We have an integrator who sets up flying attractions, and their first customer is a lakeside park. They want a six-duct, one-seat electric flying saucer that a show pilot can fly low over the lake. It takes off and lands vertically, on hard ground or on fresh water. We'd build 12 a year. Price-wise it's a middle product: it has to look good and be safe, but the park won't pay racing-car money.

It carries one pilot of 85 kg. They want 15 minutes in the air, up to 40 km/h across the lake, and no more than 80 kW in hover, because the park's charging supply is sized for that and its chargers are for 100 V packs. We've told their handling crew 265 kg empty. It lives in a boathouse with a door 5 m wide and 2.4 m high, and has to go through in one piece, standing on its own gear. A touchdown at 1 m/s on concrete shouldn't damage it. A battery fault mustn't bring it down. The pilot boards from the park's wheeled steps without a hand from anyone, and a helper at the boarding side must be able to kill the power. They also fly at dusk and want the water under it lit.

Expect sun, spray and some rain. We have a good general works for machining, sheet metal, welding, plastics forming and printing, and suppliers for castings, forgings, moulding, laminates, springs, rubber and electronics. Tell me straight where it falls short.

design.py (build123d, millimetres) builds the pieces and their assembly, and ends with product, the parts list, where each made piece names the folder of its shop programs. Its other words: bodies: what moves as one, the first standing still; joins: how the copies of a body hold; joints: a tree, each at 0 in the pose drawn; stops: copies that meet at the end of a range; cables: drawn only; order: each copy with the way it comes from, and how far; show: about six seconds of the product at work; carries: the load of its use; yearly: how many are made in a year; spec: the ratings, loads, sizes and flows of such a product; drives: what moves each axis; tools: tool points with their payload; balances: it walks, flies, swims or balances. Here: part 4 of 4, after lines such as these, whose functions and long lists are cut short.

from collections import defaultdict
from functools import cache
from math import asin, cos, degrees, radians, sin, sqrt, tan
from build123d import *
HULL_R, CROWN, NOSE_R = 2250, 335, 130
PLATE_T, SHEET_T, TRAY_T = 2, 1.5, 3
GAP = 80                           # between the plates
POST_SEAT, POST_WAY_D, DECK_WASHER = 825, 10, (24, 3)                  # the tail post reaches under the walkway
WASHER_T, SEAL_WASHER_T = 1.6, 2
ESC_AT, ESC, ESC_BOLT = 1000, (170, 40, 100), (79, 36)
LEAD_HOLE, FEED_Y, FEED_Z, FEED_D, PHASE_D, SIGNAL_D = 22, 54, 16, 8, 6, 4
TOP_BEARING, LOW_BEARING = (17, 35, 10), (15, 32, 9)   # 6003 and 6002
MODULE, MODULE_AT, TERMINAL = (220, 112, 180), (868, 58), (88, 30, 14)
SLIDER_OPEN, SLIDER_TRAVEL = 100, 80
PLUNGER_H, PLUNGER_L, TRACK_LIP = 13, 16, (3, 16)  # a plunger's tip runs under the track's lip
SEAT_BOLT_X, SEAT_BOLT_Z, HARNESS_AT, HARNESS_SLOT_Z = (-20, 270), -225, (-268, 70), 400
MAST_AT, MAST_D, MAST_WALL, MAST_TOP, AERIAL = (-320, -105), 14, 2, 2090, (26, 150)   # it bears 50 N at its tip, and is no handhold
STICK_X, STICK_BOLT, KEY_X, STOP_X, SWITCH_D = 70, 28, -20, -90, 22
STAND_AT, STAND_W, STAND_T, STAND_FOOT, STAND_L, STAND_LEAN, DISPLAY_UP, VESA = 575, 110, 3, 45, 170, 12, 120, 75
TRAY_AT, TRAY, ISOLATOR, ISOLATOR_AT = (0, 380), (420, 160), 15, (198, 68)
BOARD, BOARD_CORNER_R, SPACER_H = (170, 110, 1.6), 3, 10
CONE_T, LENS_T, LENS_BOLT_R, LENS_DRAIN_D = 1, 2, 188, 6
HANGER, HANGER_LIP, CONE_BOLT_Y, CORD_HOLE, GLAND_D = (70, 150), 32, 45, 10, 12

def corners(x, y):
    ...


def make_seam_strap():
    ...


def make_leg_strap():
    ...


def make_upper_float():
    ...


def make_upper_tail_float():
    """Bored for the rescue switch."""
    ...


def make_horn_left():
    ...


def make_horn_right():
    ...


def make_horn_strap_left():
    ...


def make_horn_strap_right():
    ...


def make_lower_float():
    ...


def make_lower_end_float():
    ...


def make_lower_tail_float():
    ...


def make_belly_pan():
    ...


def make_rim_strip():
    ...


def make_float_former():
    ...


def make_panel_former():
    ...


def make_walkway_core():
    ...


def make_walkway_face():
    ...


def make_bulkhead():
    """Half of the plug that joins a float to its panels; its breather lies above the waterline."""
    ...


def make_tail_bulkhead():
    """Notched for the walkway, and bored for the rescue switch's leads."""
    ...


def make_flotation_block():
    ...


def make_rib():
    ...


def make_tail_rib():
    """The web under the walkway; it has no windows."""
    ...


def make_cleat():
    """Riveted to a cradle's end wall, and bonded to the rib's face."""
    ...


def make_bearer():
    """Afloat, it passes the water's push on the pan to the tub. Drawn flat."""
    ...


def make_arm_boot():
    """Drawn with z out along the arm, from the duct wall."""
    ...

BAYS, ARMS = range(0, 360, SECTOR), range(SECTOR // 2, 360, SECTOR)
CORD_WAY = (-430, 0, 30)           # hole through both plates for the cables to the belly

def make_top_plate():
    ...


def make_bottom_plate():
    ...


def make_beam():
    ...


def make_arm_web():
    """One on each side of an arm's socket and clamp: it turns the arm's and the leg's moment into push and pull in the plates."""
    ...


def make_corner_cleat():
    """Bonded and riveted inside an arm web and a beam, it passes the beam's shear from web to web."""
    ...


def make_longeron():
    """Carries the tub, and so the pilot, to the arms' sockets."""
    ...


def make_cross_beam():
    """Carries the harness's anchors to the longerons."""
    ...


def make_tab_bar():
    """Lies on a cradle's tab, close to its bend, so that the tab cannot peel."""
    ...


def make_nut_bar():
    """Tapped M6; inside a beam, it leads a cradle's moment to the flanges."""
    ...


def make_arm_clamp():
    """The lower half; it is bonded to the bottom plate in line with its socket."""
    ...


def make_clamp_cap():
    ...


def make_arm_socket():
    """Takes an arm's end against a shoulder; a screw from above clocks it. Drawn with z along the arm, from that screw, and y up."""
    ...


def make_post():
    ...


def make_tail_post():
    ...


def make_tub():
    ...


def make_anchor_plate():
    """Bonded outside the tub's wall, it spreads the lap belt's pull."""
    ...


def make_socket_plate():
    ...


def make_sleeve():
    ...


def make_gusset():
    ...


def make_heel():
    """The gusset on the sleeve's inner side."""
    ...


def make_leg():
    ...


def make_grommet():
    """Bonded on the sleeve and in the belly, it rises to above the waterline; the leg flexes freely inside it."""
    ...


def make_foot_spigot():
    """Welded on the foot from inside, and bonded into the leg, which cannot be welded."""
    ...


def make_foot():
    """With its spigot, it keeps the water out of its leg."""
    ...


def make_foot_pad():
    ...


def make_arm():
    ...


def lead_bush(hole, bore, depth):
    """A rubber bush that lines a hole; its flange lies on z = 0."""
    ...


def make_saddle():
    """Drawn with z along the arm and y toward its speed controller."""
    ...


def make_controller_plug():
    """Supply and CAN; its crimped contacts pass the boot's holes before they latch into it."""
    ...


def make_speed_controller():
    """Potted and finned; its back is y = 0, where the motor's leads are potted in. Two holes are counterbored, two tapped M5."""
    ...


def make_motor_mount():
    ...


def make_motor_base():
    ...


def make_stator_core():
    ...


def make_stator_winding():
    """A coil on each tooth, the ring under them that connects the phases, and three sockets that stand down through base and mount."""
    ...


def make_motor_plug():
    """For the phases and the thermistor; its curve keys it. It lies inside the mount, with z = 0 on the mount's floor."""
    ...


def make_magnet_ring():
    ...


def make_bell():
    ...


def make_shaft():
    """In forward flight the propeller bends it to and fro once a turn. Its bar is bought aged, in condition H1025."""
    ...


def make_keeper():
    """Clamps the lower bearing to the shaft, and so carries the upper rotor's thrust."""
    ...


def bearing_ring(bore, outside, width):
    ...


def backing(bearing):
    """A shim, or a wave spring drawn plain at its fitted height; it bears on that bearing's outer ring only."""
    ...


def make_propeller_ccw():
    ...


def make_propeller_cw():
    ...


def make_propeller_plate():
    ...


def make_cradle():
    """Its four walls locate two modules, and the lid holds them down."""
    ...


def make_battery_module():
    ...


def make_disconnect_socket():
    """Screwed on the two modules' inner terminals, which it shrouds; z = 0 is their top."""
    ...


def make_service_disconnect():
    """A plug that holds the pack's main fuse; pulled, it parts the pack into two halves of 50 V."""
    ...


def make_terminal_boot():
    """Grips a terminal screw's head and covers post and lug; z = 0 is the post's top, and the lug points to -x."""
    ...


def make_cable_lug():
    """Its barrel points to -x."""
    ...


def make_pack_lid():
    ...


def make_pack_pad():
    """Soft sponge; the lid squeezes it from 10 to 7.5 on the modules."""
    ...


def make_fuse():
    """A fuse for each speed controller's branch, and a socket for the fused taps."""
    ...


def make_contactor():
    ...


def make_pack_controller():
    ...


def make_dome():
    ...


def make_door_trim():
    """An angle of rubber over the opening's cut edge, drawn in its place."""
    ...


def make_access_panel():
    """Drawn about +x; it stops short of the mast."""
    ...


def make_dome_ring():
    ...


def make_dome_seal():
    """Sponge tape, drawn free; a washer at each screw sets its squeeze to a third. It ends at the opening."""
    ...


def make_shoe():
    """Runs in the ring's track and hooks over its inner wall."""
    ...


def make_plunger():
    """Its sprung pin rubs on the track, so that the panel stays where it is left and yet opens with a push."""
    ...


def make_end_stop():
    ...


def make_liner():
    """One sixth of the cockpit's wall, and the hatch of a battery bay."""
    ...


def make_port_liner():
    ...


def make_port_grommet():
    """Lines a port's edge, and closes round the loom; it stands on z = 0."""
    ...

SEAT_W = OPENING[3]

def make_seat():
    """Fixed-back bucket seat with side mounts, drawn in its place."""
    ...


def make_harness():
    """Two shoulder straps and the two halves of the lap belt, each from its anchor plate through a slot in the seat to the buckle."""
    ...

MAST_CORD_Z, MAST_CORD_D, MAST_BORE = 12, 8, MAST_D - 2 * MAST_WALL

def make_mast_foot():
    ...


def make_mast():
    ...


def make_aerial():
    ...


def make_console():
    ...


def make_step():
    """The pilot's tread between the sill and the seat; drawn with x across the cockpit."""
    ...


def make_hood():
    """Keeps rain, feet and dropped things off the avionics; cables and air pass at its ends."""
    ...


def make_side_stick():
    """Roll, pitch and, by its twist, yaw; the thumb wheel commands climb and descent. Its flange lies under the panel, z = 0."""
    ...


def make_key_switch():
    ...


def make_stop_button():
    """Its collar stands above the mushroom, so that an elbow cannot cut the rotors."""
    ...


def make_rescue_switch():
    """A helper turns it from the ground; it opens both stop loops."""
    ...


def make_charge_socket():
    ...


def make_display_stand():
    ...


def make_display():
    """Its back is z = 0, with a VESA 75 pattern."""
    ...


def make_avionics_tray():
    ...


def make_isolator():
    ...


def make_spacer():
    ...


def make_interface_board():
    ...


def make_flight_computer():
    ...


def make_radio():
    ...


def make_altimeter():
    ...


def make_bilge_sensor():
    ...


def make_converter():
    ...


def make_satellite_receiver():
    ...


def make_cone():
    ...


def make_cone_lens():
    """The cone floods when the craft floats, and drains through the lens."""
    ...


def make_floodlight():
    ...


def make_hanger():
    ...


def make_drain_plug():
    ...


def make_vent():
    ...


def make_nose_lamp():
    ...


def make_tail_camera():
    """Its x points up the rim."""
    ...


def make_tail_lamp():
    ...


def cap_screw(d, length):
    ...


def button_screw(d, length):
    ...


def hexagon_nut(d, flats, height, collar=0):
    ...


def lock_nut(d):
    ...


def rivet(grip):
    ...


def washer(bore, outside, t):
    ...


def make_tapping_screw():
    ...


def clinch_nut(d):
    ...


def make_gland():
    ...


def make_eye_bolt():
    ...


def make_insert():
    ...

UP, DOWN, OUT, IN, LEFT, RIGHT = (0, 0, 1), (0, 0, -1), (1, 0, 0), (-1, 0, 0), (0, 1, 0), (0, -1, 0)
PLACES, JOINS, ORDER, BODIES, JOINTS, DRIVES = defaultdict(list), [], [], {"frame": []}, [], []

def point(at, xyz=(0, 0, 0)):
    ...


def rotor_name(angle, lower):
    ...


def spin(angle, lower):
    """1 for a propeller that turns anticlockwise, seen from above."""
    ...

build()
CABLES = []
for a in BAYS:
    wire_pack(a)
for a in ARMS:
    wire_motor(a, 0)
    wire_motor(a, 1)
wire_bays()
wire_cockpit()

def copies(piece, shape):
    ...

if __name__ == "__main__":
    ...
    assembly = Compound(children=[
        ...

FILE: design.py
        *copies("Seam strap", make_seam_strap()),  # Seam strap
        *copies("Leg strap", make_leg_strap()),  # Leg strap
        *copies("Upper float", make_upper_float()),  # Upper float
        *copies("Upper end float", make_upper_float()),  # Upper end float
        *copies("Upper tail float", make_upper_tail_float()),  # Upper tail float
        *copies("Lower float", make_lower_float()),  # Lower float
        *copies("Lower end float", make_lower_end_float()),  # Lower end float
        *copies("Lower tail float", make_lower_tail_float()),  # Lower tail float
        *copies("Horn left", make_horn_left()),  # Horn left
        *copies("Horn right", make_horn_right()),  # Horn right
        *copies("End horn left", make_horn_left()),  # End horn left
        *copies("End horn right", make_horn_right()),  # End horn right
        *copies("Horn strap left", make_horn_strap_left()),  # Horn strap left
        *copies("Horn strap right", make_horn_strap_right()),  # Horn strap right
        *copies("Belly pan", make_belly_pan()),  # Belly pan
        *copies("Rim strip", make_rim_strip()),  # Rim strip
        *copies("Float former", make_float_former()),  # Float former
        *copies("Panel former", make_panel_former()),  # Panel former
        *copies("Bulkhead", make_bulkhead()),  # Bulkhead
        *copies("Tail bulkhead", make_tail_bulkhead()),  # Tail bulkhead
        *copies("Flotation block", make_flotation_block()),  # Flotation block
        *copies("Rib", make_rib()),  # Rib
        *copies("Tail rib", make_tail_rib()),  # Tail rib
        *copies("Walkway core", make_walkway_core()),  # Walkway core
        *copies("Walkway face", make_walkway_face()),  # Walkway face
        *copies("Cleat", make_cleat()),  # Cleat
        *copies("Bearer", make_bearer()),  # Bearer
        *copies("Arm boot", make_arm_boot()),  # Arm boot
        *copies("Top plate", make_top_plate()),  # Top plate
        *copies("Bottom plate", make_bottom_plate()),  # Bottom plate
        *copies("Beam", make_beam()),  # Beam
        *copies("Arm web", make_arm_web()),  # Arm web
        *copies("Corner cleat", make_corner_cleat()),  # Corner cleat
        *copies("Longeron", make_longeron()),  # Longeron
        *copies("Cross beam", make_cross_beam()),  # Cross beam
        *copies("Tab bar", make_tab_bar()),  # Tab bar
        *copies("Nut bar", make_nut_bar()),  # Nut bar
        *copies("Floor bush", lead_bush(CORD_WAY[2], 24, 4)),  # Floor bush
        *copies("Arm clamp", make_arm_clamp()),  # Arm clamp
        *copies("Clamp cap", make_clamp_cap()),  # Clamp cap
        *copies("Arm socket", make_arm_socket()),  # Arm socket
        *copies("Post", make_post()),  # Post
        *copies("Tail post", make_tail_post()),  # Tail post
        *copies("Deck washer", washer(5.3, *DECK_WASHER)),  # Deck washer
        *copies("Tub", make_tub()),  # Tub
        *copies("Anchor plate", make_anchor_plate()),  # Anchor plate
        *copies("Socket plate", make_socket_plate()),  # Socket plate
        *copies("Sleeve", make_sleeve()),  # Sleeve
        *copies("Gusset", make_gusset()),  # Gusset
        *copies("Heel", make_heel()),  # Heel
        *copies("Red leg", make_leg()),  # Red leg
        *copies("Black leg", make_leg()),  # Black leg
        *copies("Blue leg", make_leg()),  # Blue leg
        *copies("Grommet", make_grommet()),  # Grommet
        *copies("Foot", make_foot()),  # Foot
        *copies("Foot spigot", make_foot_spigot()),  # Foot spigot
        *copies("Foot pad", make_foot_pad()),  # Foot pad
        *copies("Arm", make_arm()),  # Arm
        *copies("Lead bush", lead_bush(LEAD_HOLE, 19, 5.5)),  # Lead bush
        *copies("Saddle", make_saddle()),  # Saddle
        *copies("Speed controller", make_speed_controller()),  # Speed controller
        *copies("Controller plug", make_controller_plug()),  # Controller plug
        *copies("Motor mount", make_motor_mount()),  # Motor mount

        *copies("Motor base", make_motor_base()),  # Motor base
        *copies("Stator core", make_stator_core()),  # Stator core
        *copies("Stator winding", make_stator_winding()),  # Stator winding
        *copies("Motor plug", make_motor_plug()),  # Motor plug
        *copies("Magnet ring", make_magnet_ring()),  # Magnet ring
        *copies("Bell", make_bell()),  # Bell
        *copies("Shaft", make_shaft()),  # Shaft
        *copies("Keeper", make_keeper()),  # Keeper
        *copies("Bearing 6003 inner ring", bearing_ring(TOP_BEARING[0], 22.8, TOP_BEARING[2])),  # Bearing 6003 inner ring
        *copies("Bearing 6003 outer ring", bearing_ring(22.9, *TOP_BEARING[1:])),  # Bearing 6003 outer ring
        *copies("Bearing 6002 inner ring", bearing_ring(LOW_BEARING[0], 20.4, LOW_BEARING[2])),  # Bearing 6002 inner ring
        *copies("Bearing 6002 outer ring", bearing_ring(20.5, *LOW_BEARING[1:])),  # Bearing 6002 outer ring
        *copies("Shim 6003", backing(TOP_BEARING)),  # Shim 6003
        *copies("Shim 6002", backing(LOW_BEARING)),  # Shim 6002
        *copies("Wave spring 6003", backing(TOP_BEARING)),  # Wave spring 6003
        *copies("Wave spring 6002", backing(LOW_BEARING)),  # Wave spring 6002
        *copies("Propeller CCW", make_propeller_ccw()),  # Propeller CCW
        *copies("Propeller CW", make_propeller_cw()),  # Propeller CW
        *copies("Propeller plate", make_propeller_plate()),  # Propeller plate
        *copies("Cradle", make_cradle()),  # Cradle
        *copies("Battery module", make_battery_module()),  # Battery module
        *copies("Cable lug", make_cable_lug()),  # Cable lug
        *copies("Terminal boot", make_terminal_boot()),  # Terminal boot
        *copies("Disconnect socket", make_disconnect_socket()),  # Disconnect socket
        *copies("Service disconnect", make_service_disconnect()),  # Service disconnect
        *copies("Pack lid", make_pack_lid()),  # Pack lid
        *copies("Pack pad", make_pack_pad()),  # Pack pad
        *copies("Fuse", make_fuse()),  # Fuse
        *copies("Contactor", make_contactor()),  # Contactor
        *copies("Pack controller", make_pack_controller()),  # Pack controller
        *copies("Charge socket", make_charge_socket()),  # Charge socket
        *copies("Dome", make_dome()),  # Dome
        *copies("Door trim", make_door_trim()),  # Door trim
        *copies("Access panel", make_access_panel()),  # Access panel
        *copies("Dome ring", make_dome_ring()),  # Dome ring
        *copies("Dome seal", make_dome_seal()),  # Dome seal
        *copies("Shoe", make_shoe()),  # Shoe
        *copies("Spring plunger", make_plunger()),  # Spring plunger
        *copies("End stop", make_end_stop()),  # End stop
        *copies("Liner", make_liner()),  # Liner
        *copies("Port liner", make_port_liner()),  # Port liner
        *copies("Port grommet", make_port_grommet()),  # Port grommet
        *copies("Seat", make_seat()),  # Seat
        *copies("Harness", make_harness()),  # Harness
        *copies("Mast foot", make_mast_foot()),  # Mast foot
        *copies("Cord bush", lead_bush(MAST_CORD_D, 4, 4)),  # Cord bush
        *copies("Mast", make_mast()),  # Mast
        *copies("Aerial", make_aerial()),  # Aerial
        *copies("Console", make_console()),  # Console
        *copies("Step", make_step()),  # Step
        *copies("Hood", make_hood()),  # Hood
        *copies("Side stick", make_side_stick()),  # Side stick
        *copies("Key switch", make_key_switch()),  # Key switch
        *copies("Stop button", make_stop_button()),  # Stop button
        *copies("Rescue switch", make_rescue_switch()),  # Rescue switch
        *copies("Display stand", make_display_stand()),  # Display stand
        *copies("Display", make_display()),  # Display
        *copies("Avionics tray", make_avionics_tray()),  # Avionics tray
        *copies("Isolator", make_isolator()),  # Isolator
        *copies("Spacer", make_spacer()),  # Spacer
        *copies("Interface board", make_interface_board()),  # Interface board
        *copies("Flight computer", make_flight_computer()),  # Flight computer
        *copies("Converter", make_converter()),  # Converter
        *copies("Radio", make_radio()),  # Radio
        *copies("Satellite receiver", make_satellite_receiver()),  # Satellite receiver
        *copies("Altimeter", make_altimeter()),  # Altimeter
        *copies("Bilge sensor", make_bilge_sensor()),  # Bilge sensor
        *copies("Cone", make_cone()),  # Cone
        *copies("Cone lens", make_cone_lens()),  # Cone lens
        *copies("Floodlight", make_floodlight()),  # Floodlight
        *copies("Hanger", make_hanger()),  # Hanger
        *copies("Lamp bush", lead_bush(CORD_HOLE, 4, PLATE_T + CONE_T)),  # Lamp bush
        *copies("Eye bolt", make_eye_bolt()),  # Eye bolt
        *copies("Sealing washer", washer(6, 19, SEAL_WASHER_T)),  # Sealing washer
        *copies("Gland", make_gland()),  # Gland
        *copies("Gland nut", hexagon_nut(GLAND_D, 18, 6)),  # Gland nut
        *copies("Drain plug", make_drain_plug()),  # Drain plug
        *copies("Vent", make_vent()),  # Vent
        *copies("Nose lamp", make_nose_lamp()),  # Nose lamp
        *copies("Tail camera", make_tail_camera()),  # Tail camera
        *copies("Tail lamp", make_tail_lamp()),  # Tail lamp
        *copies("Panel nut", hexagon_nut(SWITCH_D, 27, 4)),  # Panel nut
        *copies("Clinch nut M4", clinch_nut(4)),  # Clinch nut M4
        *copies("Clinch nut M5", clinch_nut(5)),  # Clinch nut M5
        *copies("Insert", make_insert()),  # Insert
        *copies("Tapping screw", make_tapping_screw()),  # Tapping screw
        *copies("Nylon washer", washer(5.3, 10, 1)),  # Nylon washer
        *copies("Washer M5", washer(5.3, 10, 1)),  # Washer M5
        *copies("Washer M6", washer(6.4, 12, WASHER_T)),  # Washer M6
        *copies("Washer M8", washer(8.4, 16, WASHER_T)),  # Washer M8
        *copies("Cap screw M5x16", cap_screw(5, 16)),  # Cap screw M5x16
        *copies("Cap screw M5x20", cap_screw(5, 20)),  # Cap screw M5x20
        *copies("Cap screw M5x100", cap_screw(5, 100)),  # Cap screw M5x100
        *copies("Cap screw M6x10", cap_screw(6, 10)),  # Cap screw M6x10
        *copies("Cap screw M6x16", cap_screw(6, 16)),  # Cap screw M6x16
        *copies("Cap screw M8x20", cap_screw(8, 20)),  # Cap screw M8x20
        *copies("Cap screw M8x85", cap_screw(8, 85)),  # Cap screw M8x85
        *copies("Cap screw M8x100", cap_screw(8, 100)),  # Cap screw M8x100
        *copies("Cap screw M8x110", cap_screw(8, 110)),  # Cap screw M8x110
        *copies("Cap screw M10x20", cap_screw(10, 20)),  # Cap screw M10x20
        *copies("Cap screw M10x25", cap_screw(10, 25)),  # Cap screw M10x25
        *copies("Button screw M3x6", button_screw(3, 6)),  # Button screw M3x6
        *copies("Button screw M4x6", button_screw(4, 6)),  # Button screw M4x6
        *copies("Button screw M4x8", button_screw(4, 8)),  # Button screw M4x8
        *copies("Button screw M4x10", button_screw(4, 10)),  # Button screw M4x10
        *copies("Button screw M5x8", button_screw(5, 8)),  # Button screw M5x8
        *copies("Button screw M5x12", button_screw(5, 12)),  # Button screw M5x12
        *copies("Button screw M6x12", button_screw(6, 12)),  # Button screw M6x12
        *copies("Button screw M6x14", button_screw(6, 14)),  # Button screw M6x14
        *copies("Button screw M6x40", button_screw(6, 40)),  # Button screw M6x40
        *copies("Button screw M8x16", button_screw(8, 16)),  # Button screw M8x16
        *copies("Lock nut M4", lock_nut(4)),  # Lock nut M4
        *copies("Lock nut M5", lock_nut(5)),  # Lock nut M5
        *copies("Lock nut M6", lock_nut(6)),  # Lock nut M6
        *copies("Lock nut M8", lock_nut(8)),  # Lock nut M8
        *copies("Lock nut M10", lock_nut(10)),  # Lock nut M10
        *copies("Rivet 4x3", rivet(3)),  # Rivet 4x3
        *copies("Rivet 4x3.5", rivet(3.5)),  # Rivet 4x3.5
        *copies("Rivet 4x4", rivet(4)),  # Rivet 4x4
        *copies("Rivet 4x5", rivet(5)),  # Rivet 4x5
    ])


def made(folder, material, finish, **words):
    return {"folder": folder, "material": material, "finish": finish, **words}


def bought(name, material, finish, grams, *threads):
    return {"bought": name, "material": material, "finish": finish, "grams": grams, **({"threads": list(threads)} if threads else {})}


PITCH = {3: 0.5, 4: 0.7, 5: 0.8, 6: 1, 8: 1.25, SWITCH_D: 1}


def thread(d, start, way, length, male=False):
    return {"male": male, "d": d, "pitch": PITCH[d], "from": list(start), "to": list(Vector(*start) + Vector(*way) * length)}


AL, SHEET, STRONG = "aluminium 6061-T6", "aluminium 5052-H32", "aluminium 7075-T6"
DARK, WHITE, BLACK, BRIGHT, RUBBER = "#313644 paint", "#f2f3f6 paint", "black paint", "aluminium", "black rubber"
ANODISED = "#151619 anodised aluminium"
STATOR = "wound stator 132 x 36, 24 slots, 100 V 8.5 kW, 14 kW peak, with thermistor"
PANEL_THREAD = thread(SWITCH_D, (0, 0, 0), DOWN, 14, male=True)
STANDARD = {"Cap screw": "ISO4762", "Button screw": "ISO7380", "Lock nut": "ISO10511", "Rivet": "RIVET", "Clinch nut": "CLINCH", "Washer": "ISO7089"}

PIECES = {
    "Deck panel": made("deck_panel", "ABS", DARK),
    "Belly panel left": made("belly_panel_left", "ABS", DARK),
    "Belly panel right": made("belly_panel_right", "ABS", DARK),
    "Seam strap": made("seam_strap", "ABS", "dark grey plastic"),
    "Leg strap": made("leg_strap", "ABS", "dark grey plastic"),
    "Upper float": made("upper_float", "ABS", DARK),
    "Upper end float": made("upper_float", "ABS", WHITE),
    "Upper tail float": made("upper_tail_float", "ABS", WHITE),
    "Lower float": made("lower_float", "ABS", DARK),
    "Lower end float": made("lower_end_float", "ABS", WHITE),
    "Lower tail float": made("lower_tail_float", "ABS", WHITE),
    **{f"{name} {hand}": made(f"{folder}_{hand}", "ABS", finish) for hand in ("left", "right")
       for name, folder, finish in (("Horn", "horn", DARK), ("End horn", "horn", WHITE), ("Horn strap", "horn_strap", "dark grey plastic"))},
    "Belly pan": made("belly_pan", "ABS", DARK),
    "Rim strip": made("rim_strip", "rubber EPDM", "#e6e6e6 plastic"),
    "Float former": made("float_former", "foam", "#d8d2b0 plastic"),
    "Panel former": made("panel_former", "foam", "#d8d2b0 plastic"),
    "Bulkhead": made("bulkhead", "foam", "#d8d2b0 plastic"),
    "Tail bulkhead": made("tail_bulkhead", "foam", "#d8d2b0 plastic"),
    "Flotation block": bought("closed-cell buoyancy block 500 x 200 x 150", "foam", "#d8d2b0 plastic", 375),
    "Rib": made("rib", "foam", "#d8d2b0 plastic"),
    "Tail rib": made("tail_rib", "foam", "#d8d2b0 plastic"),
    "Walkway core": made("walkway_core", "foam", "#d8d2b0 plastic"),
    "Walkway face": made("walkway_face", SHEET, BRIGHT),
    "Cleat": made("cleat", SHEET, BRIGHT),
    "Bearer": made("bearer", "foam", "#d8d2b0 plastic"),
    "Arm boot": made("arm_boot", "rubber EPDM", RUBBER),
    "Top plate": made("top_plate", AL, ANODISED),
    "Bottom plate": made("bottom_plate", AL, ANODISED),
    "Beam": made("beam", AL, BRIGHT),
    "Arm web": made("arm_web", AL, BRIGHT),
    "Corner cleat": made("corner_cleat", SHEET, BRIGHT),
    "Longeron": made("longeron", AL, BRIGHT),
    "Cross beam": made("cross_beam", AL, BRIGHT),
    "Tab bar": made("tab_bar", AL, BRIGHT),
    "Nut bar": made("nut_bar", AL, BRIGHT),
    "Floor bush": bought("rubber cable grommet 30 x 24", "rubber EPDM", RUBBER, 2),
    "Arm clamp": made("arm_clamp", AL, BRIGHT),
    "Clamp cap": made("clamp_cap", AL, BRIGHT),
    "Arm socket": made("arm_socket", AL, BRIGHT, threads=[thread(8, (0, GAP / 2, 0), RIGHT, 15)]),
    "Post": made("post", AL, BRIGHT),
    "Tail post": made("tail_post", AL, BRIGHT),
    "Deck washer": bought("finishing washer 5 x 24 x 3", "PA6", "black plastic", 1.5),
    "Tub": made("tub", SHEET, ANODISED),
    "Anchor plate": made("anchor_plate", AL, BRIGHT),
    "Socket plate": made("socket_plate", AL, BRIGHT),
    "Sleeve": made("sleeve", AL, BRIGHT),
    "Gusset": made("gusset", AL, BRIGHT),
    "Heel": made("heel", AL, BRIGHT),
    "Red leg": made("leg", STRONG, "#5a1420 paint"),
    "Black leg": made("leg", STRONG, BLACK),
    "Blue leg": made("leg", STRONG, "#17477d paint"),
    "Grommet": made("grommet", "rubber EPDM", RUBBER),
    "Foot": made("foot", AL, BLACK),
    "Foot spigot": made("foot_spigot", AL, BLACK),
    "Foot pad": made("foot_pad", "rubber EPDM", RUBBER),
    "Arm": made("arm", STRONG, ANODISED),
    "Lead bush": bought("rubber cable grommet 22 x 19", "rubber EPDM", RUBBER, 1),
    "Saddle": made("saddle", AL, BRIGHT),
    "Speed controller": bought("potted brushless speed controller 24S 100 V 240 A with CAN", AL, BRIGHT, 600,
                               *[thread(5, (s * ESC_BOLT[0], 0, -ESC_BOLT[1]), LEFT, 14) for s in (1, -1)]),
    "Controller plug": bought("keyed sealed plug, 2 x 200 A 150 V and CAN", "PA6-GF30", "black plastic", 45),
    "Motor mount": made("motor_mount", AL, "#a98554 anodised aluminium"),
    "Motor base": made("motor_base", AL, ANODISED),
    "Stator core": bought(STATOR, "electrical steel M270-35A", "steel", 970),
    "Stator winding": bought(STATOR, "copper", "copper", 560),
    "Motor plug": bought("keyed motor plug, 3 x 200 A 150 V and thermistor", "PA6-GF30", "black plastic", 40),
    "Magnet ring": bought("rotor ring 148 x 51 with 28 magnets for a brushless outrunner motor", "mild steel S235", BLACK, 920),
    "Bell": made("bell", AL, ANODISED),
    "Shaft": made("shaft", "stainless steel 17-4PH", "steel"),
    "Keeper": made("keeper", "stainless steel 303", "steel"),
    **{f"Bearing {size} {ring} ring": {"bought": f"BEARING {size}"} for size in (6003, 6002) for ring in ("inner", "outer")},
    "Shim 6003": bought("support washer 28 x 35 x 2", "spring steel", "steel", 5),
    "Shim 6002": bought("support washer 25 x 32 x 2", "spring steel", "steel", 5),
    "Wave spring 6003": bought("bearing preload wave spring 28 x 35, free height 4.6, 90 N at 2", "spring steel", "steel", 1.3),
    "Wave spring 6002": bought("bearing preload wave spring 25 x 32, free height 3.8, 90 N at 2", "spring steel", "steel", 1.1),
    "Propeller CCW": bought("carbon propeller 47 x 22, anticlockwise", "PA6-GF30", "#33363c plastic", 420),
    "Propeller CW": bought("carbon propeller 47 x 22, clockwise", "PA6-GF30", "#33363c plastic", 420),
    "Propeller plate": made("propeller_plate", AL, ANODISED),
    "Cradle": made("cradle", SHEET, BRIGHT),
    "Battery module": bought("lithium-ion battery module 12S 44 V 38 Ah 380 A peak, in a sealed case with gas spigot, cell taps and thermistor", "PC-ABS V0", "#2d5fa8 plastic", 7600,
                             *[thread(6, (TERMINAL[0], s * TERMINAL[1], MODULE[2] + TERMINAL[2]), DOWN, 12) for s in (1, -1)]),
    "Disconnect socket": bought("touch-proof socket for a service disconnect 300 A 150 V DC", "PBT-GF30 V0", "#e8701a plastic", 90),
    "Service disconnect": bought("service disconnect plug with slow fuse 300 A 150 V DC", "PBT-GF30 V0", "#e8701a plastic", 170),
    "Terminal boot": bought("push-on terminal boot for M6 and 25 mm2", "silicone", "#e8701a rubber", 8),
    "Cable lug": bought("crimp cable lug 25 mm2 M6", "copper", "tin", 12),
    "Pack lid": made("pack_lid", AL, BRIGHT),
    "Pack pad": made("pack_pad", "foam", "black plastic"),
    "Fuse": bought("fuse block 150 V DC with two slow fuses of 160 A and taps of 30 A and 5 A", "PBT-GF30", "black plastic", 190),
    "Contactor": bought("sealed contactor 300 A 150 V DC, coil 12 V 2 W", "PBT-GF30", "black plastic", 330),
    "Pack controller": bought("battery management and protection unit 24S with shunt, precharge and charge relays, fused outlet and three CAN ports", "PC-ABS V0", "dark grey plastic", 220),
    "Charge socket": bought("touch-proof charge socket 22 mm 120 V 25 A with cap", "PA6", "black plastic", 25, PANEL_THREAD),
    "Dome": made("dome", "acrylic", "clear"),
    "Door trim": bought("self-adhesive rubber edge trim 10 x 4", "rubber EPDM", RUBBER, 55),
    "Access panel": made("access_panel", "acrylic", "clear"),
    "Dome ring": made("dome_ring", "aluminium 6063-T6", "#5b606b anodised aluminium"),
    "Dome seal": bought("EPDM sponge sealing tape 20 x 1.5", "foam", RUBBER, 30),
    "Shoe": made("shoe", "PA12", "black plastic"),
    "Spring plunger": bought("spring plunger M5 x 15 with acetal pin, 20 N", "stainless steel 303", "steel", 1.6, thread(5, (0, 0, 0), DOWN, PLUNGER_L - 1, male=True)),
    "End stop": made("end_stop", "rubber EPDM", RUBBER),
    "Liner": made("liner", SHEET, ANODISED),
    "Port liner": made("port_liner", SHEET, ANODISED),
    "Port grommet": bought("rubber edge grommet for a notch 26 x 66", "rubber EPDM", RUBBER, 8),
    "Seat": bought("carbon bucket seat with side mounts and belt slots", "PA6-GF30", "#17181a plastic", 5500,
                   *[thread(8, (x, s * SEAT_W, SEAT_BOLT_Z), (0, -s, 0), 18) for x in SEAT_BOLT_X for s in (1, -1)]),
    "Harness": bought("four-point seat harness", "fabric", "dark grey fabric", 900),
    "Mast foot": made("mast_foot", AL, ANODISED),
    "Cord bush": bought("rubber cable grommet 8 x 4", "rubber EPDM", RUBBER, 0.4),
    "Mast": made("mast", STRONG, ANODISED),
    "Aerial": bought("telemetry aerial 900 MHz", "ASA", "black plastic", 70),
    "Console": made("console", SHEET, ANODISED),
    "Step": made("step", SHEET, "#3a3f4a anodised aluminium"),
    "Hood": made("hood", SHEET, ANODISED),
    "Side stick": bought("four-axis two-channel Hall side stick 12 V with thumb wheel and two terminated CAN ports", "PA6-GF30", "black plastic", 380,
                         *[thread(4, (*c, 0), DOWN, 10) for c in corners(STICK_BOLT, STICK_BOLT)]),
    "Key switch": bought("four-pole key switch 22 mm 24 V 5 A", "PA6", "chrome", 50, PANEL_THREAD),
    "Stop button": bought("two-pole emergency stop switch 22 mm 24 V 5 A with guard collar", "PA6", "#c0281e plastic", 60, PANEL_THREAD),
    "Rescue switch": bought("sealed two-pole rotary switch 22 mm 24 V 5 A, lift to turn", "PA6", "black plastic", 50, PANEL_THREAD),
    "Panel nut": bought("panel nut M22 x 1", "PA6", "black plastic", 2, thread(SWITCH_D, (0, 0, 0), UP, 4)),
    "Display stand": made("display_stand", SHEET, ANODISED),
    "Display": bought("9 inch flight display 12 V 8 W", "PC-ABS", "black plastic", 600, *[thread(4, (*c, 0), UP, 8) for c in corners(VESA / 2, VESA / 2)]),
    "Avionics tray": made("avionics_tray", AL, ANODISED),
    "Isolator": bought("rubber bobbin isolator 15 x 15, M4", "rubber NR", RUBBER, 7, thread(4, (0, 0, 0), UP, 6.5), thread(4, (0, 0, ISOLATOR), DOWN, 6.5)),
    "Spacer": bought("hexagon spacer M3 x 10, male and female", "brass C360", "nickel", 2, thread(3, (0, 0, 0), DOWN, 5, male=True), thread(3, (0, 0, SPACER_H), DOWN, 7)),
    "Interface board": made("interface_board", "FR4", "green plastic"),
    "Flight computer": bought("flight computer with inertial unit, barometer and three CAN ports 12 V 3 W", AL, "#d9772b paint", 90),
    "Converter": bought("isolated converter 100 V to 12 V 150 W with remote on-off", AL, BRIGHT, 210),
    "Radio": bought("telemetry radio 12 V 4 W", AL, BLACK, 90),
    "Satellite receiver": bought("satellite receiver 12 V 1 W for two-aerial heading", "ASA", "white plastic", 60),
    "Altimeter": bought("radar altimeter 12 V 2 W with CAN", "ASA", "black plastic", 110),
    "Bilge sensor": bought("bilge water sensor 12 V with CAN", "ASA", "black plastic", 20),
    "Cone": made("cone", "aluminium 3003-H14", "#34363a paint"),
    "Cone lens": made("cone_lens", "acrylic", "clear"),
    "Floodlight": bought("submersible LED floodlight 12 V 40 W", "aluminium A380", "grey paint", 900, *[thread(6, (0, s * CONE_BOLT_Y, 0), UP, 14) for s in (1, -1)]),
    "Hanger": made("hanger", SHEET, ANODISED),
    "Drain plug": bought("push-in drain plug 12 mm", "rubber EPDM", RUBBER, 3),
    "Vent": bought("push-in membrane vent 10 mm", "rubber EPDM", RUBBER, 2),
    "Nose lamp": bought("sealed LED position lamp 12 V 3 W", "PC", "clear", 40),
    "Tail camera": bought("sealed camera 12 V 2 W", "ASA", "light grey plastic", 70),
    "Tail lamp": bought("sealed red LED position lamp 12 V 1 W", "PC", "#8c1420 plastic", 6),
    "Lamp bush": bought("rubber cable grommet 10 x 4", "rubber EPDM", RUBBER, 0.5),
    "Eye bolt": bought("stainless eye bolt M6 x 13", "stainless steel 316", "steel", 22, thread(6, (0, 0, 0), DOWN, 13, male=True)),
    "Sealing washer": bought("EPDM-faced stainless washer 6 x 19", "stainless steel 304", "steel", 2.5),
    "Gland": {"bought": "GLAND M12"},
    "Gland nut": {"bought": "ISO4035 M12x1.5"},
    "Insert": {"bought": "INSERT M5x8"},
    "Tapping screw": {"bought": "TAPPING 3.5x13"},
    "Nylon washer": {"bought": "NYLON M5"},
    **{name: {"bought": name.replace(kind, standard)} for name in PLACES for kind, standard in STANDARD.items() if name.startswith(kind)},
}


def all_rotors(turns):
    return {rotor_name(a, lower): 360 * turns * spin(a, lower) for a in ARMS for lower in (0, 1)}


product = {
    "name": "Six-duct flying saucer",
    "yearly": 12,
    "pieces": PIECES,
    "bodies": BODIES,
    "joins": JOINS,
    "joints": JOINTS,
    "stops": [{"joint": "access panel", "at": 0, "between": ["Shoe-1", "End stop-1"]},
              {"joint": "access panel", "at": SLIDER_TRAVEL, "between": ["Shoe-2", "End stop-2"]}],
    "drives": DRIVES,
    "tools": [{"on": "Seat-1", "at": point(Pos(50, 0, -100)), "payload_kg": 85}],
    "carries": [{"on": ["Seat-1"], "newtons": 850}],
    "balances": True,
    "cables": CABLES,
    "order": ORDER,
    "show": [{"move": {"access panel": SLIDER_TRAVEL}, "seconds": 1.2},
             {"light": True, "seconds": 0.3},
             {"move": all_rotors(1), "seconds": 1.5, "steady": True},
             {"move": all_rotors(4), "seconds": 2.5, "steady": True},
             {"move": {"access panel": 0}, "seconds": 1}],
    "spec": {"grams": 265000, "size": [2 * HULL_R, 2 * HULL_R, MAST_TOP], "volts": 100, "watts": 80000, "run_hours": 0.25},
}
